**Background**

A toy distributor that supplies a large retail chain needs a ready-to-run radio-controlled truck on four mecanum wheels. It is for children who play indoors and want to drift, slide sideways and spin on the spot. The chain compares suppliers each year, mainly on returns, and wants a fresh body style most seasons on unchanged running gear.

**Goals**

- Drive forward, sideways and diagonally, and turn on the spot, on hard floors and short carpet.
- Reach at least 7 km/h on a hard floor and climb a 10° ramp.
- Run for 15 minutes on a charge.
- Look like a rugged truck in several colours, one of them metallic, and play a tune.

**Constraints**

- 30,000 trucks a year.
- At most 380 x 200 x 175 mm and 1.1 kg, ready to run.
- At least 20 mm of ground clearance. All four wheels stay loaded with one of them on a 5 mm edge.
- Power comes from the buyer's 3.7 V, 1.2 Ah lithium pack, 19 mm across and 68 mm long, good for 12 A. It is charged outside the truck.
- The buyer's 2.4 GHz handset must work at 20 m.
- EN 71-1 and EN 62115 apply. The truck must survive a flat drop on its wheels from 850 mm, a 90 N pull on any wheel, and full-speed runs into walls. The battery is reached only with a tool, and its fastener stays with its cover.
- A child leaning on the truck with 50 N must not press the body onto the wheels.
- Dry rooms with dust and hair, 0 to 40 °C.

The maker is a toy firm with moulding, toolmaking, painting, printing and assembly, and the usual suppliers of sheet metal, castings, turned parts, springs, fasteners, motors and electronics.

**Design reasoning**

**1. What the brief asks of the running gear**

A mecanum truck steers only by the speeds of its wheels, so each wheel needs its own motor, and all four must press on the floor. If one lifts, a sideways run turns into a spin. I take 1 kg for all loads: 2.5 N on each wheel standing, and 8.3 J (1 x 9.81 x 0.85) in the drop. A 10° ramp takes 1.7 N (9.81 x sin 10°) plus rolling drag.

**2. Two sprung rigid axles**

A rigid chassis is simplest, but one wheel on a 5 mm edge would leave another in the air. So each axle floats on a wishbone above it, two lengthwise links and two coil struts.

The motors could stay in the chassis and drive through jointed shafts. Only 19 mm lies between the tub's side and the wheel, so 10 mm of travel would tilt such a shaft by 28° (atan 10/19). I put both motors inside the axle housing instead, and only wires have to flex.

The struts move 10 mm up and 3.5 mm down. Each spring is 4.6 mm shorter than free and gives 1.0 N at 0.22 N/mm, so four carry about 0.4 kg of chassis and body. One wheel on a 5 mm edge moves its strut by at most about 4 mm. Even at full droop a spring is still compressed by 1.1 mm.

**3. Wheels that roll smoothly**

The wheel is 84 mm across and 38 mm wide, with nine rollers at 45° on a radius of 33.7 mm. Each has a soft barrel, 16.6 mm in the middle and 13 mm at the ends. Where one roller hands over to the next, the outline reaches 33.7 cos 20° + 16 sin 45° sin 20° + 6.5 x 0.97 = 41.84 mm, which is 0.16 mm short of the circle.

Each roller turns on a 2.5 mm pin, trapped between two ABS plates that are alike and go back to back. The pin is hard-drawn steel, because a landing bends it and it has to spring back straight. There are left-hand and right-hand wheels, and they stand in an X pattern seen from above.

**4. Motor and gears**

A 130-size motor turns at 14,800 rpm on 3.7 V. Three spur stages, 10:28, 10:28 and 12:34, give 22.2:1, so the wheel idles at 666 rpm, or 10.5 km/h.

- *Force:* each wheel gets 0.07 N m at the 2.4 A limit, so the truck pushes with 6.7 N (4 x 0.07 / 0.042). The electronics stop a motor that draws over 1.3 A for 2 s, which leaves 3.6 N for a long climb.
- *Teeth:* the last gear sees 8.2 N (0.07 / 0.0085) on a 4.2 mm face. At module 0.5 and a form factor of 0.3 that is 13 MPa, about a third of moist nylon's yield; the teeth's fatigue life is still to be tested.
- *Bearings:* two sintered bronze bushes stand 23 mm apart. With the truck at rest the outer one carries about 4.8 N, or 0.2 MPa on 5 x 5 mm.
- *Materials:* acetal and PA6 alternate along the train, so that no gear runs on its own material.
- *Axial hold:* a clip behind the inner bush takes a pull on the wheel, and the shaft's hexagon head takes a push.

**5. A tub that holds everything, and a body that comes off**

The chassis is one ABS tub, 66 mm wide at its rim. It carries the pivots, the board, the switch and the battery bay. Every eye of a wishbone, link or strut snaps onto a 7 mm acetal ball, so one joint serves all 22 places. Each upper strut boss stands on two gussets, and a bulkhead ties left to right.

The body is a separate unit on four screws from below, so a new style needs no change to the running gear. A one-piece body would save screws, but would need masks for every colour. I split it by colour: a silver-painted deck with cab, an orange canopy and side pods, a white tail panel and a dark roof panel. Only the deck is painted.

Under a leaning child the body rests on the tub and its cover through posts and feet. The front guard is PP, because it has to flex in a crash (4.2 J at 2.9 m/s) where ABS could crack.

**6. Battery, electronics and wires**

- The pack lies in a bay in the underside. Its door hooks over a sill with two tongues and closes with one M2.5 screw, which a clip keeps in the door. The screw goes into a brass insert, since plastic threads would wear with every charge.
- Four motors at their limit and the speaker draw 9.9 A. That is inside the pack's 12 A, but close to the plugs' 10 A, so the current limit's tolerance and the plugs' heating have yet to be worked out.
- The slide switch works only the gate of a main MOSFET, at 0.4 mA.
- The aerial is a 31 mm upright wire, a quarter wave at 2.4 GHz, with only plastic and paint above it.
- Motor wires leave the top of each axle, rise through the wishbone and form a loop above their plug, which takes up the axle's travel. Slit TPE grommets are pushed onto the finished harness, because its plug has to pass the slot first.

**7. Making**

- *Injection moulding:* all plastic and TPE pieces. At 30,000 trucks a year even the body earns its moulds, and the screw bosses come with it. Pieces open along one direction where they can. The tub, deck, tail panel, axle tops, roller cores and strut sleeves need slides.
- *Cold heading:* the output shaft, 120,000 a year, with rolled knurl and groove. It is of boron steel 23MnB4, quenched and tempered to the strength of an 8.8 screw before it is nickel-plated.
- *Sintering:* the bushes, with oil in their pores.
- *Coiling:* the strut springs.
- *Bought:* motors, pins, clips, screws, battery, plugs, switch and speaker. The board is etched and reflowed.

**8. Assembly and service**

1. Fit the tub with its insert, pivot balls, switch and board, then the front guard.
2. Lay each axle top open side up. Lay in the motors, roll the gears into mesh one shaft after another, and screw on the bottom half, then the axle's pivot balls.
3. Snap the wishbones, links and struts onto their balls, and plug in the harness.
4. Fit the cover with its speaker, then the battery and its door.
5. Build the body and screw it on from below.
6. Close each wheel with three screws and fit it with one M2.5 screw. That screw has a nylon patch, since liquid thread lock would craze the ABS hub.

The battery takes one screw to reach, a wheel one and the body four.

**9. Check against the brief**

| Target | Verdict |
|---|---|
| All directions of travel | Four separate drives; grip on carpet to be tested |
| 7 km/h | 8.3 km/h calculated at 0.02 N m a wheel, 0.093 N m being stall; to be tested |
| 10° ramp | No reserve on a long climb: 1.7 N plus 1.9 N of drag (4 x 0.02 / 0.042) takes all of the 3.6 N. The 1.3 A cut-off must rise, as far as the motors' heating allows, or the drag must fall; to be tested |
| 15 minutes | 1.2 Ah / 4.8 A mean = 15 minutes, with no reserve for an aged pack; the mean current must come down before release; to be tested |
| Colours and tune | Met; paint wear to be tested |
| 380 x 200 x 175 mm | Met: 338 x 180 x 158 mm |
| 1.1 kg | Estimated at 0.89 to 1.03 kg; to be weighed |
| 20 mm clearance | Met: 26 mm under the axle housing, at any strut position |
| 5 mm edge | Met: 4 mm of strut travel used out of 10 |
| 20 m range | To be tested |
| 90 N pull on a wheel | Wishbone arms about 7 MPa, the axle's top pivot boss about 18 MPa (90 x 4 / 20); to be tested |
| 850 mm drop | Missed: the landing overloads the struts and their bosses, as shown below |
| Wall impacts | To be tested |
| Battery by tool, screw retained | Met |
| Buyer's pack | It lies between two stops, and 9.9 A at most is drawn of its 12 A; the bay leaves only 0.3 mm over its 19 mm, so the buyer has to state the pack's tolerance |
| EN 71-1 and EN 62115 | To be tested |
| Dust, hair, 0 to 40 °C | The shafts have no seals; to be tested |
| 50 N lean | To be tested |
| New body on the same gear | Met: four screws |

The drop is the weak spot. I left out dampers and bump rubbers to keep the struts simple, so a cross pin hits the end of its slot. I estimate 315 N on each strut.

- The tub's strut bosses stay elastic only to about 170 N. Whether they then stretch or tear isn't known.
- The pin presses on the sleeve's slot with 56 MPa (315 / (2 x 1.4 x 2)), near acetal's yield.
- If the wheel sees the same force, the 5 mm shaft reaches 490 MPa at its head (315 x 19.2 / 12.3). Soft steel would bend there, but the tempered shaft yields only at 640 MPa.
- A 2 mm roller pin would spring back straight only up to an estimated 225 N on one roller, so a full drop could leave it bent and its roller stiff. At 2.5 mm it does so up to about 420 N (225 x 1.95, less 4% for the thicker wire).

The first trucks have to prove all four. There is no slip clutch either, so a wheel forced by hand loads the gear teeth directly. The torque that breaks them has to be measured against a child's twist, and a clutch added if it is too low.

Before release, rubber buffers between the axle housings and the tub, right above the wheel axes and in front through openings in the guard, must take the landing in place of the struts, and touch only after the 4 mm that an edge uses. The 0.4 kg on the springs brings 3.3 J (0.4 x 9.81 x 0.85) into the 6 mm of travel that are then left. That is 140 N a wheel on average (3.3 / 0.006 / 4), and 280 N at the end if the rubber's stiffness is steady. Still to be worked out are the rubber's size and hardness, the ribs that carry this force into the tub, and the room beside the wishbone and between the guard's screws. The model doesn't have the buffers or their openings yet.

design.py (build123d, millimetres) builds the pieces and their assembly, and ends with product, the parts list, where each made piece names the folder of its shop programs. Its other words: bodies: what moves as one, the first standing still; joins: how the copies of a body hold; joints: a tree, each at 0 in the pose drawn; stops: copies that meet at the end of a range; loops: pins that close a linkage; couples: gears, screws, belts and cables; rolls: how it runs on the floor; springs: their two ends; cables: drawn only; order: each copy with the way it comes from, and how far; show: about six seconds of the product at work; along: threaded on before the wire is fixed; yearly: how many are made in a year; spec: the ratings, loads, sizes and flows of such a product; drives: what moves each axis. Part 1 of 3:

FILE: design.py
"""Four-wheel-drive radio-controlled toy truck on mecanum wheels. x to the right, y forward, z up."""

import functools
import math

from build123d import *


# Mouldings and screws
WALL = 1.5
THIN = 1.2  # hidden walls that carry little
DRAFT = 1.5
GAP = 0.2  # between mouldings that lie side by side
SCREW_D, PILOT_D, CLEAR_D, BOSS_D, WELL_D = 2.6, 2.1, 2.9, 5.4, 5.6
SCREW_L, LONG_SCREW_L, PIVOT_SCREW_L = 8, 12, 14
PIN_D = 2
LEAD_IN = 0.3

# Skeleton
WHEELBASE, TRACK, WHEEL_R = 206, 142, 42
SIDES = (-1, 1)
CORNERS = [(side, end) for end in SIDES for side in SIDES]

# Wheel, about its own axis, z = 0 midway between the plates
ROLLERS, ROLLER_ANGLE, ROLLER_R, ROLLER_L = 9, 45, 8.3, 37
ROLLER_CIRCLE = WHEEL_R - ROLLER_R
TREAD_L, TREAD_END_R, RING_R, SPOOL_R = 32, 6.5, 5.9, 5.6
RING_DISH_R, RING_DISH_DEPTH = 4.6, 2.6
SPOOL_DISCS, TREAD_BORE_R = (-9, -3, 3, 9), SPOOL_R - 0.15
ROLLER_PIN_D, ROLLER_PIN_L = 2.5, 44
WHEEL_HALF, TOOTH_Z, TOOTH_DRAFT = 19, 8.2, 10
LUG_AT, LUG_R, VALLEY_R = (33, 14.6), 5, 34.5
DRUM_R, DISC_R, SKIRT_Z = 22.7, 22.4, 16
RIM_SCREW_CIRCLE, SLEEVE_D = 14.5, 10.8
HEX_AF, HEX_L, WHEEL_SCREW_D, WHEEL_SCREW_L, HUB_FLOOR = 7, 7.2, 2.5, 6, 2
SPOKES = 6
WHEEL_PHASES = (44, 29, 30, 30)  # where the first roller stands above the horizontal

# Gear train, about the axle's centre, y toward the middle of the truck
MODULE, SHIFT, CENTRE_PLAY = 0.5, 0.4, 0.05
TOOTH_THINNING = 0.06  # off the wheels' teeth, so that backlash is left when the nylon has swollen
STAGES = ((10, 28), (10, 28), (12, 34))
CENTRES = [MODULE * (a + b) / 2 + CENTRE_PLAY for a, b in STAGES]
SECOND_Y, FIRST_Y, MOTOR_Y = CENTRES[2], sum(CENTRES[1:]), sum(CENTRES)
RATIO = math.prod(b / a for a, b in STAGES)
PINION_X = (6.5, 10.5)
FIRST_X = (5.7, 6.7, 9.7, 14.2)  # hub, wheel, pinion, end
SECOND_X = (5.7, 10.4, 13.4, 16.2, 22.3)  # hub, wheel, collar, pinion, end
OUTPUT_X = (14, 16.6, 20.8, 21.2)  # hub, wheel, the wheel's outer face, end
GEAR_PIN_X, SHORT_PIN_L, LONG_PIN_L = 0.9, 16, 24
SHAFT_D, GEAR_SEAT_D, SHAFT_HEAD_X, SHAFT_FILLET = 5, 4, 51.8, 0.3
SHAFT_CLIP, SHAFT_GROOVE_X = (4, 9, 0.7), (22.5, 23.25)  # DIN 6799: groove, outside, thickness
BUSH_BORE, BUSH_D, BUSH_L, BUSH_FLANGE_D, BUSH_FLANGE_T = 5.1, 8.2, 5, 10, 1.2
INNER_BUSH_X, OUTER_BUSH_X = 23.4, 51.5  # their thrust faces
SEAT_PLAY, BUSH_NIP = 0.04, 0.02  # in the housing: pins and motor bosses slip in, bushes are pinched
MOTOR_X, MOTOR_L, MOTOR_D, MOTOR_FLATS = 16, 25, 20, 15  # standard 130 can
MOTOR_NOSE_D, MOTOR_TAIL_D, MOTOR_SHAFT_L = 6, 10, 9.5
MOTOR_TAG_BACK, MOTOR_TAG_PITCH, MOTOR_TAG_H = 22.5, 8, 2.5
MOTOR_RPM, MOTOR_STALL_A, MOTOR_LIMIT_A, PACK_VOLTS = 14800, 3.2, 2.4, 3.7

# Axle housing
TUBE_R, TUBE_X = 9.7, 51.3
TUBE_GROOVES = (1.3, 3.9, 6.5, 31.5, 35.5, 39, 45, 49)
DOME_X, DOME_R = 19.3, 10.8
DOME = [(DOME_R, 3), (DOME_R, 7.5), (9.3, 10), (6, 11.3), (5.7, 12.1), (4, 12.3), (3.7, 13), (2, 13.2), (1.7, 13.8), (0, 13.9)]
DIMPLE_CIRCLE, DIMPLE_Y = 8.3, -12
BLOCK_TOP = [(0, 31), (9, 30.7), (14, 27.5), (14.2, 21.7), (16.3, 20.5)]  # height, half width
BLOCK_BOTTOM = [(0, 31), (9, 30.7), (12.8, 27), (14.2, 21.5), (16, 18.5)]
BLOCK_Y, BLOCK_EDGE = (-5.4, 26), 1
MOCK_BOLTS, MOCK_BOLT_PITCH, MOCK_BOLT_Y, MOCK_BOLT_D, MOCK_BOLT_H = 4, 9.4, 0.5, 6, 0.6
BRIDGE_X, BRIDGE_Z = 46.5, 9.3
MOTOR_BOX_X, MOTOR_BOX_Y, MOTOR_BOX_Z = 43, (21, 45.8), 12
AXLE_WELLS = [(0, 1.2), (0, 31), (-36, 13), (36, 13)]
AXLE_LUGS = [(-12, 49), (12, 49)]
AXLE_FLANGE = 2.4
WIRE_LANE_Y, WIRE_SLOT_Y, EAR_X = 41.6, 40, 31
WIRE_SLOT, WIRE_PITCH = (13.2, 6.4), 2.5  # lets an XH plug through before its grommet goes in
GROMMET_HOLE, GROMMET_SLIT = 1.5, 1
VENT_X, VENT_Y = (19.5, 23.5, 27.5), (27.5, 36)  # over the motors

# Suspension, about the axle's centre; but for the struts' lower eyes
BALL_R, EYE_R, EYE_HALF = 3.5, 5.4, 2.5
BALL_FLAT, BALL_RIM, BALL_FOOT = 2.5, 3.2, 4  # from its centre: to the screw's head, to the rim of its boss, to the end of its neck
BALL_NECK_D, BALL_BOSS_D, APEX_BOSS_D = 4.6, 7, 6.2
PIVOT_PILOT = PIVOT_SCREW_L - BALL_FLAT + 0.6  # from its centre to the floor of the screw's hole
APEX = (0, 8, 23.5)
WISHBONE_L, WISHBONE_X, WISHBONE_RISE = 45, 22, 4
LINK_FOOT, LINK_L, LINK_RISE = (41.3, 51.5, 5), 45, 6
SHOCK_FOOT, SHOCK_L, SHOCK_RISE = (41.3, 12, 16), 53, 87
WEB_X = 36.9  # as far as a web reaches toward an eye
DROOP, BUMP = 3.5, 10
ROD_D, SLEEVE_OD, SEAT_D = 4.6, 7.6, 10.2
SPRING_FROM, SPRING_TO, SHOCK_PIN_AT, SHOCK_PIN_L = 9, 28, 34.3, 8  # along the strut from its lower eye
SPRING_OD, SPRING_WIRE, SPRING_COILS, SPRING_FREE = 9.6, 0.6, 8, 23.6

# Chassis
TUB_X, TUB_Y, TUB_FLOOR, TUB_RIM = 33, 112, 46, 114.4
TUB_SIDE = [(41.5, TUB_FLOOR), (42.6, 82, 3), (68, 82, 10), (120, 99), (120, 130)]
BAY_X, BAY_Y, BAY_TOP = (-22, 10.8), (-37.8, 32), 68.8
PACK_D, PACK_L, PACK_AT, PACK_PLAY = 19, 68, (0, -37.4, 59), 0.4
DIVIDER_X, DIVIDER_Y = -10.8, (-33, 11)  # parts the pack from the pocket of its plug
BAY_WIRE_AT, BAY_PLUG_AT = (-14, 26), (-16.6, -4)
DOOR_LEDGE, DOOR_FRONT, DOOR_RIB_TOP, DOOR_SADDLES = 2, 40, 52.5, range(-30, 31, 12)
SILL_Y, SILL_TOP, TONGUE_L, PACK_STOP_T = -40, 47.35, 2, 1.6
DOOR_SCREW_AT, DOOR_SCREW_L, DOOR_NECK_L = (-5.6, 36.2), 8, 4
DOOR_CLIP, DOOR_CLIP_ROOM = (1.9, 4.5, 0.5), (5.6, 48.6)  # DIN 6799, and the width and top of its recess
INSERT_D, INSERT_L, INSERT_SEAT = 3.5, 4, 49.8  # the hole of an M2.5 heat-set insert, whose knurl is 4 across
BOARD_SIZE, BOARD_AT, BOARD_HOLES = (40, 60, 1.6), (0, -8, 77.9), [(0, -12), (0, 12)]
MOTOR_SOCKET_Y, POWER_SOCKET, SWITCH_SOCKET, SPEAKER_SOCKET, AERIAL_PAD = 25.5, (-15, 7), (-16.3, -9.5), (14.5, 10.5), (17.5, -8)
VH_PITCH = 3.96
SWITCH_AT, SWITCH_PITCH, SWITCH_THROW = (22, 18, 55), 19, 3
COVER_SCREWS = [(x * 36.4, y * 66) for x in SIDES for y in SIDES]
BODY_SCREWS = [(x * 49.6, y * 28) for x in SIDES for y in SIDES]
BULKHEAD_Y, BULKHEAD_TOP = 88, 108
STRUT_GUSSET_PITCH, STRUT_GUSSET_H = 4.8, 20  # two gussets carry each strut's boss
BRACE_X, BRACE_Y, BRACE_Z = 55.3, 32.6, 88  # the side pods lean on these when squeezed
GUARD_SCREWS, GUARD_SEAT, GUARD_RIB_X = [(x * 21, y) for x in SIDES for y in (BULKHEAD_Y, 106)], 82, 14.5
TUB_WIRE_Y, MOTOR_LOOP_H = 62, 14  # the motors' leads slide in open slots, and loop so high over their plugs
SPEAKER_D, SPEAKER_Y = 27, -42
GUARD_TOP, GUARD_BOTTOM, GUARD_TIP = 86, 66, 192
GUARD_PLAN = [(28, 82, 4), (28, 152, 4), (42, 166, 4), (68, 156, 3), (70, 170, 4), (42, GUARD_TIP, 8)]
GUARD_RIM = [(70, 81), (88, 81), (104, 72), (146, 72), (154, GUARD_BOTTOM), (230, GUARD_BOTTOM)]

# Deck with fenders and cab
DECK_Z, DECK_REAR, SEAM_Y, WAIST_X, SILL_Z = 131, -129.2, -43, 57, 116
REAR_ARCH, FRONT_ARCH = (-75, DECK_Z), (71, 124.5)
NOSE = (139, 117)
DECK_TOP = [(-170, DECK_Z), (SEAM_Y, DECK_Z), (75, 124.3), NOSE, (181, 99)]
DECK_PLAN = [(78.3, DECK_REAR), (83.6, REAR_ARCH[0], 2.5), (WAIST_X, REAR_ARCH[0], 1.3), (WAIST_X, FRONT_ARCH[0], 1.3), (82, FRONT_ARCH[0], 2.5),
             (80, 107, 20), (75.6, 144, 6), (50, 170, 8)]
LEDGE_X, LEDGE_Z = (44.2, 73.8), 127.3
DECK_RIM = [(-170, LEDGE_Z), (-129, LEDGE_Z), (-116, 124), (-80, 123), (-72, SILL_Z), (71, SILL_Z), (128, 110), (146, 95), (210, 95)]
RIB_W, RIB_H, MARKER_L = 7.6, 3.5, 18.5
REAR_RIB, FRONT_RIB = (75.4, -79, 174.3, 31), (74.6, 75.5, 5.5, 45)  # x, y, heading, length
MARKER_PEGS, DECK_FOOT_Y = (4, 11), 99
ROOF_Z, CAB_X, CAB_Y, SCREEN_SLOPE, CAB_DRAFT, CAB_EDGE = 155.5, 46.4, (-17.7, 45), 33, 3, 4
SIDE_WINDOW = [(-8, 135, 2), (66, 131, 2), (43, 146.5, 3), (-8, 146.5, 2)]
WINDSCREEN = [(36, 60, 3), (38, 90, 3)]
GLAZING_Z, GLAZING_WALL = (123.5, 149), THIN
ROOF_PANEL_X, ROOF_PANEL_Y, ROOF_PANEL_TOP, ROOF_PANEL_EDGE = 34.3, (-18.5, 38.6, 57), 158, 0.7
ROOF_SCREWS = [(0, -4), (0, 30)]

# Canopy
CANOPY_PLAN = [(41.3, -131, 3.5), (46.4, -72, 60), (47.7, -36, 60), (47.7, 10)]
CANOPY_TOP = [(-140, 149.2), (-39, 155.3), (-30, ROOF_Z), (20, ROOF_Z)]
LOUVRES, LOUVRE_Y, LOUVRE_X = 10, (-115, -48), (31.2, 35.5)
CANOPY_SCREWS = [(x * a, y, z) for x in SIDES for a, y, z in ((33, -116, 141), (39, -50, 145))]

# Tail panel and lamps
TAIL_FOOT, TAIL_LEAN, TAIL_FLARE = (-146, 88), 17, 5.5
TAIL_SECTION = [(64.6, TAIL_FOOT[1], 3), (77, 125.5, 8), (77, 131.6, 2)]  # at the foot's y
RECESS_FOOT, RECESS_SLANT, RECESS_FLOOR_SLOPE = (33.6, 107.8), 17, 32
BEAD_Y, BEAD_TOP, BEAD_SIDE, BEAD_FLOOR, BEAD_EDGE = -132.9, 132, 1.7, 2.5, 0.7  # round the canopy's tongue
TAIL_SCREWS, TAIL_LUG_Z, TAIL_LUG_T = [(-63, -122), (63, -122)], 122.6, 2.6
TAIL_BRACE_X, TAIL_BRACE_Z = 20, (98, 106)
BEZEL = [(40, 12.2, 2.5), (52.9, 12.2, 3.5), (60.8, 34.6, 3.5), (43.7, 34.6, 3)]  # on the panel's face, from its foot
BEZEL_CROWN = [(43.3, 15.4, 1), (50.8, 15.4, 1), (55.6, 29.5, 1), (45.8, 29.5, 1)]
LAMP_WINDOW = [(45.4, 17.4, 0.5), (49.5, 17.4, 0.5), (52.8, 27.3, 0.5), (47.6, 27.3, 0.5)]
BEZEL_H, LENS_SEAT, LENS_T = 4, 2.9, 1.5

# Side pods
POD_SILL = (-42, 38, 86)  # from y, to y, z
POD_PLAN = [(0, -95), (86.5, -95), (77.4, -42, 10), (77.4, 38, 10), (82.6, 63, 10), (80.6, 95), (0, 95)]
POD_SCREWS = (-56, 54)
POD_SCREW_X = 49.6


# ---------------------------------------------------------------- sketches and features

def tan(degrees):
    return math.tan(math.radians(degrees))


def polar(radius, degrees):
    return radius * math.cos(math.radians(degrees)), radius * math.sin(math.radians(degrees))


def height(profile, y):
    """The height of a side profile at y."""
    a, b = next((a, b) for a, b in zip(profile, profile[1:]) if a[0] <= y <= b[0])
    return a[1] + (b[1] - a[1]) * (y - a[0]) / (b[0] - a[0])


def rect(u0, u1, v0, v1, radius=0):
    return [(u0, v0, radius), (u1, v0, radius), (u1, v1, radius), (u0, v1, radius)]


def handed(corners, hand):
    return [(hand * c[0], *c[1:]) for c in corners]


def symmetric(half):
    return half + handed(half, -1)[::-1]


def inset(corners, by):
    """The outline moved inward, by one distance or by one for each side (side k starts at corner k)."""
    count = len(corners)
    by = by if isinstance(by, list) else [by] * count
    points = [Vector(c[0], c[1]) for c in corners]
    turn = math.copysign(1, sum(points[k - 1].cross(points[k]).Z for k in range(count)))
    ways = [(points[(k + 1) % count] - points[k]).normalized() for k in range(count)]
    moved = []
    for k, corner in enumerate(corners):
        bend = turn * ways[k - 1].cross(ways[k]).Z
        point = points[k] + (ways[k] * by[k - 1] - ways[k - 1] * by[k]) / bend
        radius = corner[2] if len(corner) > 2 else 0
        moved.append((point.X, point.Y, radius and max(radius - math.copysign(1, bend) * min(by[k - 1], by[k], key=abs), 0.3)))
    return moved


def sketch(corners, plane=Plane.XY):
    """A closed outline through corners (u, v) or (u, v, radius)."""
    points, stops = [Vector(c[0], c[1]) for c in corners], []
    for k, (corner, point) in enumerate(zip(corners, points)):
        if len(corner) > 2 and corner[2]:
            back, on = (points[k - 1] - point).normalized(), (points[(k + 1) % len(points)] - point).normalized()
            half = math.radians(back.get_angle(on)) / 2
            leg, sag = corner[2] / math.tan(half), corner[2] / math.sin(half) - corner[2]
            stops.append((point + back * leg, point + (back + on).normalized() * sag, point + on * leg))
        else:
            stops.append((point,))
    edges = []
    for stop, following in zip(stops, stops[1:] + stops[:1]):
        edges += [Edge.make_three_point_arc(*stop)] if len(stop) == 3 else []
        edges.append(Edge.make_line(stop[-1], following[0]))
    return Face(Wire(edges)).moved(plane.location)


def prism(corners, start, end, plane=Plane.XY, mode=Mode.ADD):
    extrude(sketch(corners, plane.offset(start)), end - start, dir=plane.z_dir, mode=mode)


def stack(levels, plane=Plane.XY, mode=Mode.ADD):
    """A ruled loft through (level, outline) pairs."""
    loft([sketch(corners, plane.offset(level)) for level, corners in levels], ruled=True, mode=mode)


def pad(corners, start, end, draft=DRAFT, plane=Plane.XY, mode=Mode.ADD, true_at=None):
    """A drafted extrusion that narrows from start to end; the outline holds at true_at, or at start."""
    slope, true_at = math.copysign(1, end - start) * tan(draft), start if true_at is None else true_at
    stack([(level, inset(corners, (level - true_at) * slope)) for level in (start, end)], plane, mode)


def turned(profile, plane=Plane.XY, mode=Mode.ADD):
    """A profile of (radius, z) revolved about the plane's z."""
    section = Plane(plane.origin, plane.x_dir, -plane.y_dir)
    revolve(sketch(profile, section), Axis(plane.origin, plane.z_dir), mode=mode)


def upright(x, y, z=0):
    return Plane((x, y, z))


def across(side, x, y, z=0):
    """A frame whose z points outward on that side, and whose y is the truck's."""
    return Plane((side * x, y, z), (0, 0, -side), (side, 0, 0))


def post(plane, tip, root, diameter=BOSS_D, draft=0.75, mode=Mode.ADD):
    """A round boss, or the core of a well, which has its diameter at the tip and grows toward the root."""
    turned([(0, tip), (diameter / 2, tip), (diameter / 2 + abs(root - tip) * tan(draft), root), (0, root)], plane, mode)


def bore(plane, start, end, diameter=CLEAR_D):
    post(plane, start, end, diameter, 0, Mode.SUBTRACT)


def pilot(plane, mouth, floor):
    """The cored hole of a thread-forming screw, with its lead-in; it has its size 3 mm in."""
    way = math.copysign(0.3, floor - mouth)
    wide, narrow = (PILOT_D / 2 + (3 - depth) * tan(0.6) for depth in (0.3, abs(floor - mouth)))
    turned([(0, mouth - way), (wide + 0.6, mouth - way), (wide, mouth + way), (narrow, floor), (0, floor)], plane, Mode.SUBTRACT)


def ball_socket(plane, floor=PIVOT_PILOT):
    """In a pivot's boss, about its ball: the recess that locates the ball's neck, and the screw's hole."""
    r = BALL_NECK_D / 2 + 0.05
    turned([(0, -BALL_RIM + 0.1), (r + 0.2, -BALL_RIM + 0.1), (r, -BALL_RIM - LEAD_IN), (r, -BALL_FOOT), (0, -BALL_FOOT)], plane, Mode.SUBTRACT)
    pilot(plane, -BALL_FOOT, -floor)


def seat_lead_in(y, radius):
    return [(y + u, z) for u, z in symmetric([(radius + LEAD_IN, 0), (radius - LEAD_IN, 2 * LEAD_IN)])]


def half_seat(side, y, start, end, diameter):
    """A half-round seat across the truck, with a lead-in along both its edges."""
    bore(across(side, 0, y), start, end, diameter)
    prism(seat_lead_in(y, diameter / 2), side * start, side * end, Plane.YZ, Mode.SUBTRACT)


def shell_of(body, *args):
    """The wall between a skin and the same skin set in by one wall."""
    add(body(0, *args))
    add(body(WALL, *args), mode=Mode.SUBTRACT)


def above(profile, top=220):
    return [*profile, (profile[-1][0], top), (profile[0][0], top)]


def below(profile, bottom=40):
    return above(profile, bottom)


def reach(foot, length, rise):
    """The far end of a link that rises from its foot toward the middle of the truck."""
    run, lift = polar(length, rise)
    return foot[0], foot[1] + run, foot[2] + lift


LINK_HEAD = reach(LINK_FOOT, LINK_L, LINK_RISE)
SHOCK_HEAD = reach(SHOCK_FOOT, SHOCK_L, SHOCK_RISE)
WISHBONE_ROOT = reach((WISHBONE_X, *APEX[1:]), WISHBONE_L, WISHBONE_RISE)


# ---------------------------------------------------------------- body

TAIL_FACE = Plane((0, *TAIL_FOOT), (1, 0, 0), (0, *polar(1, 180 - TAIL_LEAN)))


def rib_frame(rib, side):
    """On the fender, at the rib's end nearer the waist, y toward its marker."""
    x, y, heading, _ = rib
    fall = math.degrees(math.atan(height(DECK_TOP, y + 1) - height(DECK_TOP, y)))
    return Pos(side * x, y, height(DECK_TOP, y)) * Rot(fall, 0, 0) * Rot(0, 0, side * heading)


@functools.cache
def cab_body(t, top=ROOF_Z):
    """The cab's skin, set in by t."""
    def level(z):
        spread = (ROOF_Z - z) * tan(CAB_DRAFT) - t
        screen = CAB_Y[1] + (ROOF_Z - z) / tan(SCREEN_SLOPE) - t / polar(1, SCREEN_SLOPE)[1]
        return z, rect(-CAB_X - spread, CAB_X + spread, CAB_Y[0] - spread, screen)

    with BuildPart() as cab:
        stack([level(112 - t), level(min(top, ROOF_Z - t))])
        fillet([e for e in cab.edges() if e.center().Z > 115 and e.center().Y > 0], max(CAB_EDGE - t, 1))
    return cab.part


@functools.cache
def deck_body(t):
    """The skin of deck, fenders, ribs and cab, set in by t."""
    with BuildPart() as deck:
        pad(inset(symmetric(DECK_PLAN), t), 90 - t, 135, true_at=124)
        prism(inset(below(DECK_TOP), t), -100, 100, Plane.YZ, Mode.INTERSECT)
        if not t:
            tops = deck.faces().filter_by(lambda f: f.normal_at().Z > 0.5)
            flanks = deck.faces().filter_by(lambda f: abs(f.normal_at().Z) < 0.5 and f.center().Y > DECK_REAR + 1)
            fillet([e for e in tops.edges() if e in flanks.edges()], 1.2)
        add(cab_body(t))
        for rib in (REAR_RIB, FRONT_RIB):
            for side in SIDES:
                foot, crest = rect(-RIB_W / 2 - 0.6, RIB_W / 2 + 0.6, -2, rib[3]), rect(-RIB_W / 2 + 1, RIB_W / 2 - 1, 3.5, rib[3] - 0.2)
                stack([(-2, inset(foot, t)), (RIB_H - t, inset(crest, t * 0.85))], Plane(rib_frame(rib, side)))
    return deck.part


def make_deck():
    with BuildPart() as deck:
        shell_of(deck_body)
        for side in SIDES:  # ledges that lie in the tail panel's notches
            pad(handed(rect(*LEDGE_X, -133.6, DECK_REAR + 1), side), LEDGE_Z - 1, LEDGE_Z + 1.3)
        prism(above(DECK_RIM), -100, 100, Plane.YZ, Mode.INTERSECT)
        for side in SIDES:  # panel line across the waist
            prism([(SEAM_Y - 0.7, DECK_Z + 0.2), (SEAM_Y, DECK_Z - 0.5), (SEAM_Y + 0.7, DECK_Z + 0.2)], side * 48, side * 60, Plane.YZ, Mode.SUBTRACT)
        for x in range(-36, 37, 8):  # grille bars
            pad(rect(x - 1.5, x + 1.5, 5, 28, 0.8), -0.5, 1.2, 30,
                Plane((0, *NOSE), (1, 0, 0), (0, NOSE[1] - DECK_TOP[-1][1], DECK_TOP[-1][0] - NOSE[0])), true_at=1.2)
        prism(symmetric(WINDSCREEN), 118, 160, mode=Mode.SUBTRACT)
        for side in SIDES:
            prism(SIDE_WINDOW, side * 42, side * 52, Plane.YZ, Mode.SUBTRACT)
        prism(symmetric([(26, -118, 6), (33, -25, 6)]), 125, 135, mode=Mode.SUBTRACT)  # lets the speaker's sound into the canopy
        posts = [(p, TUB_RIM) for p in BODY_SCREWS] + [(p, TAIL_LUG_Z) for p in TAIL_SCREWS]
        for (x, y), tip in posts + [((side * POD_SCREW_X, y), SILL_Z) for side in SIDES for y in POD_SCREWS]:
            post(upright(x, y), tip, height(DECK_TOP, y) - WALL / 2)
            pilot(upright(x, y), tip, height(DECK_TOP, y) - WALL + 0.1)
        for side, end in CORNERS:  # feet that meet the tub when the deck is leant on
            x, y, sole = side * (TUB_X - 1.5), end * DECK_FOOT_Y, TUB_RIM + THIN + 0.3
            pad(rect(x - 0.5, x + 0.5, y - 5, y + 5), height(DECK_TOP, y) - WALL / 2, sole, 0.6, true_at=sole)
        for x, y, z in CANOPY_SCREWS:  # hollow towers that meet the canopy's bosses
            post(upright(x, y), z, DECK_Z - WALL / 2, WELL_D + 2 * THIN)
            post(upright(x, y), z - WALL, DECK_Z - 2, WELL_D, mode=Mode.SUBTRACT)
            bore(upright(x, y), z - 2, z + 1)
        for x, y in ROOF_SCREWS:  # collars on which the glazing seats
            post(upright(x, y), GLAZING_Z[1], ROOF_Z - WALL / 2, BOSS_D + 3)
            post(upright(x, y), ROOF_Z + 1, GLAZING_Z[1] - 1, BOSS_D + 0.4, mode=Mode.SUBTRACT)
        for rib in (REAR_RIB, FRONT_RIB):
            for side in SIDES:
                for peg in MARKER_PEGS:
                    bore(Plane((rib_frame(rib, side) * Pos(0, rib[3] + 0.1 + peg, 0)).position), -3, 1, 2.8)
    return deck.part


def make_marker():
    with BuildPart() as marker:
        stack([(0, rect(-RIB_W / 2, RIB_W / 2, 0, MARKER_L, 0.4)), (RIB_H, rect(-RIB_W / 2 + 1, RIB_W / 2 - 1, 0.1, MARKER_L - 5, 0.4))])
        for peg in MARKER_PEGS:
            post(upright(0, peg), -WALL, 0, 2, 7)
    return marker.part


@functools.cache
def canopy_body(t):
    with BuildPart() as canopy:
        plan = symmetric(CANOPY_PLAN)
        lean = [tan(CAB_DRAFT)] * (len(plan) - 1) + [tan(1)]
        stack([(z, inset(plan, [t + (z - DECK_Z) * k for k in lean])) for z in (100 - t, 160)])
        prism(inset(below(CANOPY_TOP), t), -60, 60, Plane.YZ, Mode.INTERSECT)
        tops = canopy.faces().filter_by(lambda f: f.normal_at().Z > 0.5)
        flanks = canopy.faces().filter_by(lambda f: abs(f.normal_at().Z) < 0.5 and f.center().Y < 5)
        fillet([e for e in tops.edges() if e in flanks.edges()], 3 - t)
    return canopy.part


def recess_outline(grow):
    """The U of the tail panel's recess, at its back."""
    return inset(symmetric([(*RECESS_FOOT, 3), (RECESS_FOOT[0] + 35 * tan(RECESS_SLANT), RECESS_FOOT[1] + 35)]), -grow)


@functools.cache
def canopy_bounds():
    """What lies above the deck and behind the cab, and the tongue that hangs in the tail panel's recess."""
    with BuildPart() as bounds:
        end = [(CAB_Y[0] - 0.1 + (z - ROOF_Z) * tan(CAB_DRAFT), z) for z in (height(DECK_TOP, CAB_Y[0] - 1.4), 220)]
        prism([(-170, DECK_Z), (SEAM_Y, DECK_Z), *end, (-170, 220)], -100, 100, Plane.YZ)
        prism(recess_outline(-GAP), -DECK_REAR + GAP, 170, Plane.XZ)
    return bounds.part


def make_canopy():
    with BuildPart() as canopy:
        shell_of(canopy_body)
        add(canopy_bounds(), mode=Mode.INTERSECT)
        for k in range(LOUVRES):
            y, x = (a + (b - a) * k / (LOUVRES - 1) for a, b in (LOUVRE_Y, LOUVRE_X))
            z = height(CANOPY_TOP, y)
            prism([(y - 3.2, z - 0.6), (y + 3.2, z - 0.6), (y + 3.2, z), (y, z + 1.2, 5), (y - 3.2, z - 0.4)], -x, x, Plane.YZ)
        for x, y, z in CANOPY_SCREWS:
            post(upright(x, y), z, height(CANOPY_TOP, y) - WALL / 2)
            pilot(upright(x, y), z, height(CANOPY_TOP, y) - WALL)
    return canopy.part


@functools.cache
def tail_body(t):
    with BuildPart() as tail:
        section = symmetric(TAIL_SECTION)
        flare = [tan(TAIL_FLARE)] * 2 + [tan(0.5)] + [tan(TAIL_FLARE)] * 2 + [tan(DRAFT)]
        stack([(-y, inset(section, [t - (y - TAIL_FOOT[0]) * k for k in flare])) for y in (-150, -100 + t)], Plane.XZ)
        split(bisect_by=TAIL_FACE.offset(-t), keep=Keep.BOTTOM)
        back = recess_outline(t * 1.1)
        mouth = inset(back, [-22 * tan(a) for a in (RECESS_SLANT, 0, RECESS_SLANT, RECESS_FLOOR_SLOPE)])
        stack([(-DECK_REAR + 0.1 - t, back), (-DECK_REAR + 22 - t, mouth)], Plane.XZ, Mode.SUBTRACT)
        if not t:
            fillet(tail.faces().filter_by(TAIL_FACE).sort_by(SortBy.AREA)[-1].edges(), 1)
    return tail.part


# The tail panel's cheeks end under the fenders and clear the wheels.
TAIL_BOUNDS = [(-190, 50), (-139, 50), (-139, 90), (-116.5, 120), (-116.5, 123.9), (DECK_REAR - GAP, LEDGE_Z - 0.1), (DECK_REAR - GAP, 170),
               (-190, 170)]


def make_tail_panel():
    with BuildPart() as braces:  # pass a push from behind on to the tub
        for side in SIDES:
            x, tip = side * TAIL_BRACE_X, TUB_Y + 0.4
            pad(rect(x - 0.55, x + 0.55, *TAIL_BRACE_Z), 146, tip, 0.6, Plane.XZ, true_at=tip)
        add(tail_body(WALL / 2), mode=Mode.INTERSECT)
    with BuildPart() as bead:
        pad(inset(recess_outline(0), [-BEAD_SIDE, 0, -BEAD_SIDE, -BEAD_FLOOR]), -DECK_REAR, -BEAD_Y, plane=Plane.XZ)
        pad(inset(recess_outline(0.05), [0, -1, 0, 0]), -DECK_REAR, -BEAD_Y, -DRAFT, Plane.XZ, Mode.SUBTRACT)
        pad(rect(-50, 50, 100, BEAD_TOP), -DECK_REAR, -BEAD_Y, plane=Plane.XZ, mode=Mode.INTERSECT)
        fillet(bead.faces().sort_by(Axis.Y)[0].edges(), BEAD_EDGE)
    with BuildPart() as tail:
        shell_of(tail_body)
        add(bead.part)
        prism(TAIL_BOUNDS, -100, 100, Plane.YZ, Mode.INTERSECT)
        add(braces.part)
        for side in SIDES:
            prism(handed(rect(LEDGE_X[0] - GAP, LEDGE_X[1] + GAP, LEDGE_Z - GAP, 135), side), 125, 140, Plane.XZ, Mode.SUBTRACT)
            extrude(sketch(handed(inset(BEZEL, 1.55), side), TAIL_FACE), 3, dir=(0, 1, 0), both=True, mode=Mode.SUBTRACT)
        for x, y in TAIL_SCREWS:
            lug = handed(rect(abs(x) - 4, abs(x) + 8, TAIL_LUG_Z - TAIL_LUG_T, TAIL_LUG_Z), math.copysign(1, x))
            pad(lug, 135, -y - 4.5, 0.5, Plane.XZ, true_at=-y + BOSS_D / 2)
            bore(upright(x, y), TAIL_LUG_Z - 4, TAIL_LUG_Z + 1)
    return tail.part


def lamp_bezel(side):
    with BuildPart() as bezel:
        pad(handed(BEZEL, side), 0, 1.1, 15)
        stack([(1.1, handed(inset(BEZEL, 1.9), side)), (BEZEL_H, handed(BEZEL_CROWN, side))])
        pad(handed(inset(BEZEL, 1.7), side), 0, -1.2, TAIL_LEAN)  # spigot
        pad(handed(inset(LAMP_WINDOW, -0.8), side), -2, LENS_SEAT, 2, mode=Mode.SUBTRACT, true_at=LENS_SEAT)
        pad(handed(LAMP_WINDOW, side), BEZEL_H + 1, LENS_SEAT - 0.5, 5, mode=Mode.SUBTRACT, true_at=LENS_SEAT)
    return bezel.part


def make_left_lamp_bezel():
    return lamp_bezel(-1)


def make_right_lamp_bezel():
    return lamp_bezel(1)


def make_lamp_lens():
    """Flat on both faces, so that turned over it serves the other side."""
    with BuildPart() as lens:
        prism(inset(LAMP_WINDOW, [-0.7, -0.7, -0.35, -0.7]), -LENS_T / 2, LENS_T / 2)  # room for the gate's mark at the top
    return lens.part


POD_TOP = [(REAR_ARCH[0] - 11, REAR_ARCH[1] + 15), (POD_SILL[0], POD_SILL[2], 6), (POD_SILL[1], POD_SILL[2], 6),
           (FRONT_ARCH[0] + 12, FRONT_ARCH[1] + 14)]
POD_BOUNDS = [(REAR_ARCH[0] - 1.2, 160), (REAR_ARCH[0] + 0.8, 121), (POD_SILL[0] - 3, POD_SILL[2] - 5, 8), (POD_SILL[1] + 3, POD_SILL[2] - 5, 8),
              (FRONT_ARCH[0] - 0.7, SILL_Z), (FRONT_ARCH[0] + 1.6, 160)]


@functools.cache
def pod_body(t, side):
    """The skin of a door with its sill and both wheel arches, set in by t."""
    with BuildPart() as pod:
        pad(handed(inset(POD_PLAN, t), side), 70 - t, 150, 1, true_at=105)
        prism(inset(below(POD_TOP), t), -100, 100, Plane.YZ, Mode.INTERSECT)
        if not t:
            tops = pod.faces().filter_by(lambda f: f.normal_at().Z > 0.5)
            fillet([e for e in tops.edges() if side * e.center().X > 70], 1.2)
        door = [(10, 72), (WAIST_X + 1.8, 72), (WAIST_X + 0.2, SILL_Z), (10, SILL_Z)]
        prism(handed(inset(door, t), side), -80, 84, Plane.XZ)
    return pod.part


def side_pod(side):
    with BuildPart() as pod:
        shell_of(pod_body, side)
        prism(POD_BOUNDS, -100, 100, Plane.YZ, Mode.INTERSECT)
        prism(handed(rect(-5, WAIST_X + 0.7, SILL_Z, 170), side), -100, 100, Plane.XZ, Mode.SUBTRACT)
        edge = WAIST_X - 2.6
        tabs = [c for y in POD_SCREWS for c in ((edge, y - 6), (POD_SCREW_X - 4, y - 4, 2), (POD_SCREW_X - 4, y + 4, 2), (edge, y + 6))]
        prism(handed([(-5, -100), (edge, -100), *tabs, (edge, 100), (-5, 100)], side), 60, 125, mode=Mode.SUBTRACT)
        for y in POD_SCREWS:
            bore(upright(side * POD_SCREW_X, y), SILL_Z - 3, SILL_Z + 1)
    return pod.part


def make_left_side_pod():
    return side_pod(-1)


def make_right_side_pod():
    return side_pod(1)


def make_roof_panel():
    rear, crease, visor = ROOF_PANEL_Y
    with BuildPart() as panel:
        pad(rect(-ROOF_PANEL_X, ROOF_PANEL_X, rear, visor, 1.5), ROOF_Z, ROOF_PANEL_TOP, 8)
        prism([(crease, ROOF_PANEL_TOP), (visor + 1, ROOF_Z + 1.2), (visor + 1, 160), (crease, 160)], -40, 40, Plane.YZ, Mode.SUBTRACT)
        flanks = panel.faces().filter_by(lambda f: abs(f.normal_at().Z) < 0.5)
        fillet([e for e in panel.faces().filter_by(lambda f: f.normal_at().Z > 0.5).edges() if e in flanks.edges()], ROOF_PANEL_EDGE)
        pad(inset(rect(-ROOF_PANEL_X, ROOF_PANEL_X, rear, crease + 2, 3), 2), ROOF_Z - 1, ROOF_PANEL_TOP - WALL, 5, mode=Mode.SUBTRACT,
            true_at=ROOF_Z)
        for x, y in ROOF_SCREWS:
            post(upright(x, y), GLAZING_Z[1] + 0.1, ROOF_PANEL_TOP - 1)
            pilot(upright(x, y), GLAZING_Z[1] + 0.1, ROOF_PANEL_TOP - WALL)
    return panel.part


GLAZING_BOUNDS = above([(-60, 144), (-14, 144), (-12, 132), (68, 128), (86, GLAZING_Z[0]), (130, GLAZING_Z[0])])


def glazing_body(t):
    return cab_body(WALL + GAP + t, GLAZING_Z[1] - t)


def make_glazing():
    """Windscreen and side windows in one tinted shell."""
    with BuildPart() as glazing:
        add(glazing_body(0))
        add(glazing_body(GLAZING_WALL), mode=Mode.SUBTRACT)
        prism(GLAZING_BOUNDS, -100, 100, Plane.YZ, Mode.INTERSECT)
        for side in SIDES:
            prism(handed(rect(6, 40, -10, 46, 4), side), 140, 155, mode=Mode.SUBTRACT)
        for x, y in ROOF_SCREWS:
            bore(upright(x, y), 140, 155)
    return glazing.part


# ---------------------------------------------------------------- wheel

def roller_frame(k, hand):
    """In the wheel: z along the k-th roller."""
    return Rot(0, 0, 360 * k / ROLLERS) * Pos(ROLLER_CIRCLE, 0, 0) * Rot(-hand * ROLLER_ANGLE, 0, 0)


def beside_roller(along, off, hand):
    """(y, z) of a point that lies so far along the first roller, and so far off its axis toward the plate."""
    c, s = polar(1, ROLLER_ANGLE)
    return hand * (along * s - off * c), along * c + off * s


def ring_of(count, radius, start=0):
    return [polar(radius, start + 360 * k / count) for k in range(count)]


def star(hand):
    """The plate's outline: a round point behind each roller's end, and a valley between."""
    lug_r, lug_angle = math.hypot(*LUG_AT), math.degrees(math.atan2(LUG_AT[1], LUG_AT[0]))
    corners = []
    for k in range(ROLLERS):
        angle = hand * (lug_angle + 360 * k / ROLLERS)
        corners += [(*polar(lug_r + LUG_R + 1.5, angle), LUG_R), (*polar(VALLEY_R, angle + hand * 180 / ROLLERS), 4)]
    return corners


def roller_notch(k, hand, mode, out=WHEEL_R + 4):
    """The V that one roller's end lies in; its short side is the thrust face."""
    end = ROLLER_L / 2 + 0.2
    corners = [beside_roller(end, -16, hand), beside_roller(end, RING_R - 0.3, hand), beside_roller(end - 0.9, RING_R + 0.6, hand),
               beside_roller(8, ROLLER_R + 0.3, hand), beside_roller(-6, ROLLER_R + 2.5, hand)]
    prism(corners, DRUM_R + WALL + 0.5, out, Plane.YZ.rotated((0, 0, 360 * k / ROLLERS)), mode)


def pin_pocket(hand):
    """Open toward the other plate; takes the end of the first roller's pin."""
    tip, half = ROLLER_PIN_L / 2 + 0.15, ROLLER_PIN_D / 2 + 0.08
    heel = beside_roller(tip, -half, hand)
    with BuildPart() as pocket:
        section = [beside_roller(14, half, hand), beside_roller(tip, half, hand), heel, (heel[0] + hand * 0.1, TOOTH_Z - 1),
                   (hand * 9.2, TOOTH_Z - 1)]
        prism(section, 0, WHEEL_R, Plane.YZ)
        pad(rect(ROLLER_CIRCLE - half, ROLLER_CIRCLE + half, -30, 30), 0, WHEEL_HALF, 0.6, mode=Mode.INTERSECT, true_at=13)
    return pocket.part


def wheel_plate(hand):
    """Two alike go back to back; a stud and a hole key them."""
    pocket = pin_pocket(hand)
    with BuildPart() as plate:
        pad(star(hand), TOOTH_Z, WHEEL_HALF, TOOTH_DRAFT)
        fillet(plate.faces().sort_by(Axis.Z)[-1].edges(), 1.3)
        skin = plate.part
        pad(inset(star(hand), 1.6), TOOTH_Z - 1, WHEEL_HALF - WALL, TOOTH_DRAFT, mode=Mode.SUBTRACT, true_at=TOOTH_Z)
        for k in range(ROLLERS):
            post(Plane(Rot(0, 0, 360 * k / ROLLERS) * Pos(LUG_AT[0] + 0.5, hand * (LUG_AT[1] + 0.9), 0)), TOOTH_Z, WHEEL_HALF - 1, 6.7)
        add(skin, mode=Mode.INTERSECT)
        for k in range(ROLLERS):
            roller_notch(k, hand, Mode.SUBTRACT)
        with PolarLocations(0, ROLLERS):
            add(pocket, mode=Mode.SUBTRACT)
        post(Plane.XY, 0, WHEEL_HALF - 1, 2 * (DRUM_R + THIN - 0.3), 1)
        post(Plane.XY, WALL, WHEEL_HALF + 1, 2 * (DRUM_R - 0.3), 1, Mode.SUBTRACT)
        bore(Plane.XY, -1, 3, SLEEVE_D + 0.3)
        for x, y in ring_of(3, RIM_SCREW_CIRCLE):
            bore(upright(x, y), -1, 3)
        post(upright(*polar(RIM_SCREW_CIRCLE, 60)), -1.4, 0, 2.8, 3)
        bore(upright(*polar(RIM_SCREW_CIRCLE, -60)), -1, 3, 3.15)
    return plate.part


def make_left_hand_plate():
    return wheel_plate(-1)


def make_right_hand_plate():
    return wheel_plate(1)


def hub_disc():
    turned([(0, WHEEL_HALF), (DISC_R - 0.1, WHEEL_HALF, 0.6), (DISC_R, SKIRT_Z), (DISC_R - 1.2, SKIRT_Z),
            (DISC_R - 1.4, WHEEL_HALF - WALL), (0, WHEEL_HALF - WALL)])


HEX_FLOOR_Z = TRACK / 2 - SHAFT_HEAD_X - HEX_L
HUB_SCREW_Z = WALL + 1.4


def hexagon(flats):
    return [polar(flats / math.sqrt(3), 60 * k) for k in range(6)]


def make_wheel_hub():
    """The inboard disc: takes the shaft's hexagon, centres both plates and holds the heads of the three screws."""
    with BuildPart() as hub:
        hub_disc()
        turned([(0, -WALL), (SLEEVE_D / 2 - 0.4, -WALL), (SLEEVE_D / 2, -WALL + 0.4), (SLEEVE_D / 2 + 0.3, WHEEL_HALF - 1), (0, WHEEL_HALF - 1)])
        for k in range(3):
            pad(rect(SLEEVE_D / 2 - 1, RIM_SCREW_CIRCLE, -0.5, 0.5), WHEEL_HALF - 1, WALL + 0.5, 0.6, Plane.XY.rotated((0, 0, 120 * k)), true_at=WALL)
        for x, y in ring_of(3, RIM_SCREW_CIRCLE):
            post(upright(x, y), WALL, WHEEL_HALF - 1, WELL_D + 2.4)
            post(upright(x, y), HUB_SCREW_Z, WHEEL_HALF + 1, WELL_D, mode=Mode.SUBTRACT)
            bore(upright(x, y), 0, 5)
        socket = hexagon(HEX_AF + 0.2)
        stack([(HEX_FLOOR_Z, socket), (WHEEL_HALF - 0.4, inset(socket, -0.06)), (WHEEL_HALF + 0.1, inset(socket, -0.5))], mode=Mode.SUBTRACT)
        post(Plane.XY, HEX_FLOOR_Z - HUB_FLOOR, -3, 7.4, mode=Mode.SUBTRACT)
        bore(Plane.XY, 0, WHEEL_HALF, 2.8)
    return hub.part


def make_hub_cap():
    """The outboard disc with its twin spokes."""
    with BuildPart() as cap:
        hub_disc()
        turned([(6, WHEEL_HALF + 1), (6.3, WHEEL_HALF - 0.5), (DISC_R - 3.3, WHEEL_HALF - 0.5), (DISC_R - 3, WHEEL_HALF + 1)], mode=Mode.SUBTRACT)
        for k in range(SPOKES):
            for off in SIDES:
                pad(rect(5, DISC_R - 2.5, off * 1.3 - 0.7, off * 1.3 + 0.7), WHEEL_HALF - 1, WHEEL_HALF, 8,
                    Plane.XY.rotated((0, 0, 360 * k / SPOKES)))
        bore(Plane.XY, 0, WHEEL_HALF + 1, 7)
        web_off, web_half = polar(RIM_SCREW_CIRCLE, 60)
        for k in range(3):  # webs from boss to boss
            pad(rect(web_off - 0.5, web_off + 0.5, -web_half, web_half), WHEEL_HALF - 1, 7, 0.6, Plane.XY.rotated((0, 0, 60 + 120 * k)), true_at=7)
        for x, y in ring_of(3, RIM_SCREW_CIRCLE):
            post(upright(x, y), WALL, WHEEL_HALF - 1)
            pilot(upright(x, y), WALL, 10)
            post(upright(x, y), 11.2, WHEEL_HALF + 1, 2.8, 1.5, Mode.SUBTRACT)
    return cap.part


def make_roller_core():
    """A finned spool, whose dished flanges are the orange rings."""
    hole, tube, end, shoulder = ROLLER_PIN_D / 2 + 0.1, 2.45, ROLLER_L / 2, TREAD_L / 2
    floor = end - RING_DISH_DEPTH
    head = [(tube, shoulder - 1.5), (SPOOL_R, shoulder - 1.3), (SPOOL_R, shoulder), (RING_R, shoulder + 0.05), (RING_R, end - 0.55, 0.9),
            (RING_DISH_R, end - 0.45), (RING_DISH_R - 0.2, floor), (tube + 0.1, floor), (tube, end), (hole + 0.3, end), (hole, end - 0.3)]
    discs = [c for z in SPOOL_DISCS for c in ((tube, z - 0.6), (SPOOL_R, z - 0.5), (SPOOL_R, z + 0.5), (tube, z + 0.6))]
    with BuildPart() as core:
        turned(discs + head + [(c[0], -c[1], *c[2:]) for c in head[::-1]])
    return core.part


def make_roller_tread():
    """A sleeve that is stretched over the spool; its arc keeps the wheel's outline near a circle."""
    end = TREAD_L / 2
    with BuildPart() as tread:
        with BuildSketch(Plane.XZ):
            with BuildLine():
                Polyline((TREAD_END_R, end), (TREAD_BORE_R, end), (TREAD_BORE_R, -end), (TREAD_END_R, -end))
                ThreePointArc((TREAD_END_R, end), (ROLLER_R, 0), (TREAD_END_R, -end))
            make_face()
        revolve(axis=Axis.Z)
    return tread.part


# ---------------------------------------------------------------- gear train

def tip_radius(teeth, shift):
    """Pinions are topped; wheels have long teeth, so that the mesh outlasts play and moulding."""
    return MODULE * (teeth / 2 + 1 + shift + (-0.05 if shift > 0 else 0.15))


def gear_sketch(teeth, shift, z):
    """Involute teeth of 20 degrees. On the y axis a pinion has a tooth and a wheel a gap."""
    pitch, pressure = MODULE * teeth / 2, math.radians(20)
    base, root, tip = pitch * math.cos(pressure), pitch - MODULE * (1.25 - shift), tip_radius(teeth, shift)
    thickness = MODULE * (math.pi / 2 + 2 * shift * math.tan(pressure)) - (TOOTH_THINNING if shift < 0 else 0)

    def half_angle(r):
        roll = math.acos(min(base / r, 1))
        return math.degrees(thickness / (2 * pitch) + math.tan(pressure) - pressure - math.tan(roll) + roll)

    radii = [base + (tip - base) * f for f in (0, 0.1, 0.35, 0.65, 1)]
    with BuildSketch(Plane.XY.offset(z)) as gear:
        with BuildLine():
            for k in range(teeth):
                at = 90 + 360 * (k + (shift < 0) / 2) / teeth
                flanks = [[polar(r, at + side * half_angle(r)) for r in radii] for side in SIDES]
                Spline(*flanks[0])
                Line(flanks[0][-1], flanks[1][-1])
                Spline(*flanks[1])
                after = at + 360 / teeth - half_angle(base)
                Polyline(flanks[1][0], polar(root, at + half_angle(base) + 15 / teeth), polar(root, after - 15 / teeth), polar(base, after))
        make_face()
    return gear.sketch


def teeth(count, shift, start, end):
    extrude(gear_sketch(count, shift, start), end - start, dir=(0, 0, 1))


def eased_bore(diameter, start, end, lead=0.3):
    r = diameter / 2
    turned([(0, start), (r + lead, start), (r, start + lead), (r, end - lead), (r + lead, end), (0, end)], mode=Mode.SUBTRACT)


def make_pinion():
    with BuildPart() as pinion:
        teeth(STAGES[0][0], SHIFT, *PINION_X)
        eased_bore(PIN_D - 0.05, *PINION_X, 0.2)
    return pinion.part


def make_first_gear():
    hub, wheel, pinion, end = FIRST_X
    with BuildPart() as gear:
        teeth(STAGES[0][1], -SHIFT, wheel, pinion)
        teeth(STAGES[1][0], SHIFT, pinion, end)
        post(Plane.XY, hub, wheel, 4.4)
        eased_bore(PIN_D + 0.12, hub, end, 0.2)
    return gear.part


def make_second_gear():
    hub, wheel, collar, pinion, end = SECOND_X
    with BuildPart() as gear:
        teeth(STAGES[1][1], -SHIFT, wheel, collar)
        post(Plane.XY, pinion, collar, 2 * tip_radius(STAGES[2][0], SHIFT) + 0.1)
        teeth(STAGES[2][0], SHIFT, pinion, end)
        post(Plane.XY, hub, wheel, 3.9)
        eased_bore(PIN_D + 0.12, hub, end, 0.2)
    return gear.part


def make_output_gear():
    hub, wheel, face, end = OUTPUT_X
    with BuildPart() as gear:
        teeth(STAGES[2][1], -SHIFT, wheel, face)
        post(Plane.XY, hub, wheel, 7.6)
        post(Plane.XY, end, face, 7.6)
        turned([(4, face + 1), (4.2, face - 2.2), (6, face - 2.2), (6.2, face + 1)], mode=Mode.SUBTRACT)
        eased_bore(GEAR_SEAT_D - 0.08, hub, end)
    return gear.part


SHAFT_TAP, SHAFT_DRILL, SHAFT_DRILL_D = 5, 6.2, 2.05


def make_output_shaft():
    """The gear's knurled seat is stepped down, so that the bushes pass over it; a clip in the groove takes a pull on the wheel.
    The head is a 7 mm hexagon wheel drive, tapped M2.5."""
    tip, step, top, seat, r = OUTPUT_X[0], OUTPUT_X[-1], SHAFT_HEAD_X + HEX_L, GEAR_SEAT_D / 2, SHAFT_D / 2
    with BuildPart() as shaft:
        turned([(0, tip), (seat - 0.4, tip), (seat, tip + 0.4), (seat, step), (r, step + 0.1), (r, SHAFT_HEAD_X, SHAFT_FILLET),
                (4.1, SHAFT_HEAD_X), (4.1, top - 0.6), (3.4, top), (0, top)])
        turned(rect(SHAFT_CLIP[0] / 2, r + 1, *SHAFT_GROOVE_X), mode=Mode.SUBTRACT)
        prism(hexagon(HEX_AF), tip, top, mode=Mode.INTERSECT)
        with Locations((0, 0, top)):
            Hole(WHEEL_SCREW_D / 2, SHAFT_TAP)
        turned([(0, top), (SHAFT_DRILL_D / 2, top), (SHAFT_DRILL_D / 2, top - SHAFT_DRILL), (0, top - SHAFT_DRILL - 0.6)], mode=Mode.SUBTRACT)
    return shaft.part


def make_bush():
    with BuildPart() as bush:
        turned([(0, 0), (BUSH_FLANGE_D / 2, 0), (BUSH_FLANGE_D / 2, BUSH_FLANGE_T), (BUSH_D / 2, BUSH_FLANGE_T), (BUSH_D / 2, BUSH_L), (0, BUSH_L)])
        eased_bore(BUSH_BORE, 0, BUSH_L)
    return bush.part


# ---------------------------------------------------------------- axle housing

def dome_frame(side):
    return Plane((side * DOME_X, 0, 0), (0, 0, -1), (0, -1, 0))


def block_levels(rows, t):
    return [(z, rect(-x, x, BLOCK_Y[0] + t + z * tan(DRAFT), BLOCK_Y[1] - t - z * tan(DRAFT))) for z, x in rows]

@functools.cache
def axle_room(top):
    """The inside of one half, less its ribs, cradles and screw bosses."""
    with BuildPart() as room:
        post(across(1, 0, 0), -TUBE_X + 4, TUBE_X - 4, 2 * (TUBE_R - 2), 0)
        stack(block_levels([(-1, 29.4), (8.3, 29.1), (11.3, 26.2), (12.5, 20.4), (14.5, 17.6)], WALL))
        pad(rect(-BRIDGE_X + WALL, BRIDGE_X - WALL, 1, MOTOR_BOX_Y[0] - 0.2), -1, BRIDGE_Z - WALL - 0.1, true_at=0)
        pad(rect(-MOTOR_X - MOTOR_L - 0.3, MOTOR_X + MOTOR_L + 0.3, MOTOR_BOX_Y[0] + WALL, MOTOR_BOX_Y[1] - WALL), -1, MOTOR_BOX_Z - WALL, 0.6,
            true_at=0)
        for side in SIDES:
            turned([(0, 0), (DOME_R - WALL, 0), (DOME_R - WALL, 7), (8.2, 8.5), (5.6, 9.7), (0, 10.6)], dome_frame(side))
        split(bisect_by=Plane.XY)
        cradle_end = MOTOR_Y + MOTOR_FLATS / 2 + 1.3
        ribs = [rect(-GEAR_PIN_X + 0.2, GEAR_PIN_X - 0.2, 3, MOTOR_Y - 1)]
        for side in SIDES:
            ribs += [handed(corners, side) for corners in (
                rect(FIRST_X[0] - 1.7, FIRST_X[0] - 0.2, SECOND_Y - 3, FIRST_Y + 3),
                rect(FIRST_X[-1] + 0.4, MOTOR_X - 0.1, FIRST_Y - 2.4, cradle_end),
                rect(MOTOR_X - 1, GEAR_PIN_X + SHORT_PIN_L + 1.4, FIRST_Y - 2.3, FIRST_Y + 1.9),
                rect(INNER_BUSH_X + BUSH_FLANGE_T + 0.05, 26.8, -12, SECOND_Y + 2.3),
                rect(SECOND_X[-1] + 0.35, 25, SECOND_Y - 2.3, SECOND_Y + 2.4),
                rect(1, PINION_X[0] - 0.8, MOTOR_Y - 0.6, MOTOR_Y + 0.6),  # keeps the pinion on its shaft
                rect(32, 33.4, MOTOR_BOX_Y[0] + 1, cradle_end))]
        for corners in ribs:
            pad(corners, -1, 17, -0.5, mode=Mode.SUBTRACT, true_at=0)
        for x, y in AXLE_WELLS:
            post(upright(x, y), -1, 17, BOSS_D if top else WELL_D + 2.4, mode=Mode.SUBTRACT)
        if top:
            post(upright(*APEX[:2]), APEX[2] - PIVOT_PILOT - THIN, 17, mode=Mode.SUBTRACT)
    return room.part


def ear(side, foot, base):
    """An upright plate with a boss toward the wheel, for one pivot ball."""
    x, y, z = foot
    stack([(base, handed(rect(EAR_X - 2.9, EAR_X + 0.1, y - 8, y + 4.6), side)),
           (z + 4.4, handed(rect(EAR_X - 2.7, EAR_X - 0.1, y - 4.2, y + 4.2), side))])
    post(across(side, 0, y, z), x - BALL_RIM, EAR_X - 1, BALL_BOSS_D)
    ball_socket(across(side, x, y, z))


def wire_slot(grow=0):
    return inset(rect(*(sign * size / 2 for size in WIRE_SLOT for sign in SIDES), 1), -grow)


def make_wire_grommet():
    """A comb that is pushed sideways onto a finished harness, and then snapped into the wire slot, whose wall closes its slits."""
    with BuildPart() as grommet:
        pad(wire_slot(1.1), 0, THIN, 3)
        prism(wire_slot(), -WALL, 0)
        stack([(-WALL, wire_slot(0.45)), (-WALL - 0.5, wire_slot(0.45)), (-WALL - 1.4, wire_slot(-0.4))])
        with GridLocations(WIRE_PITCH, 0, 4, 1):
            Hole(GROMMET_HOLE / 2)
            Box(GROMMET_SLIT, WIRE_SLOT[1], 8, align=(Align.CENTER, Align.MIN, Align.CENTER), mode=Mode.SUBTRACT)
    return grommet.part
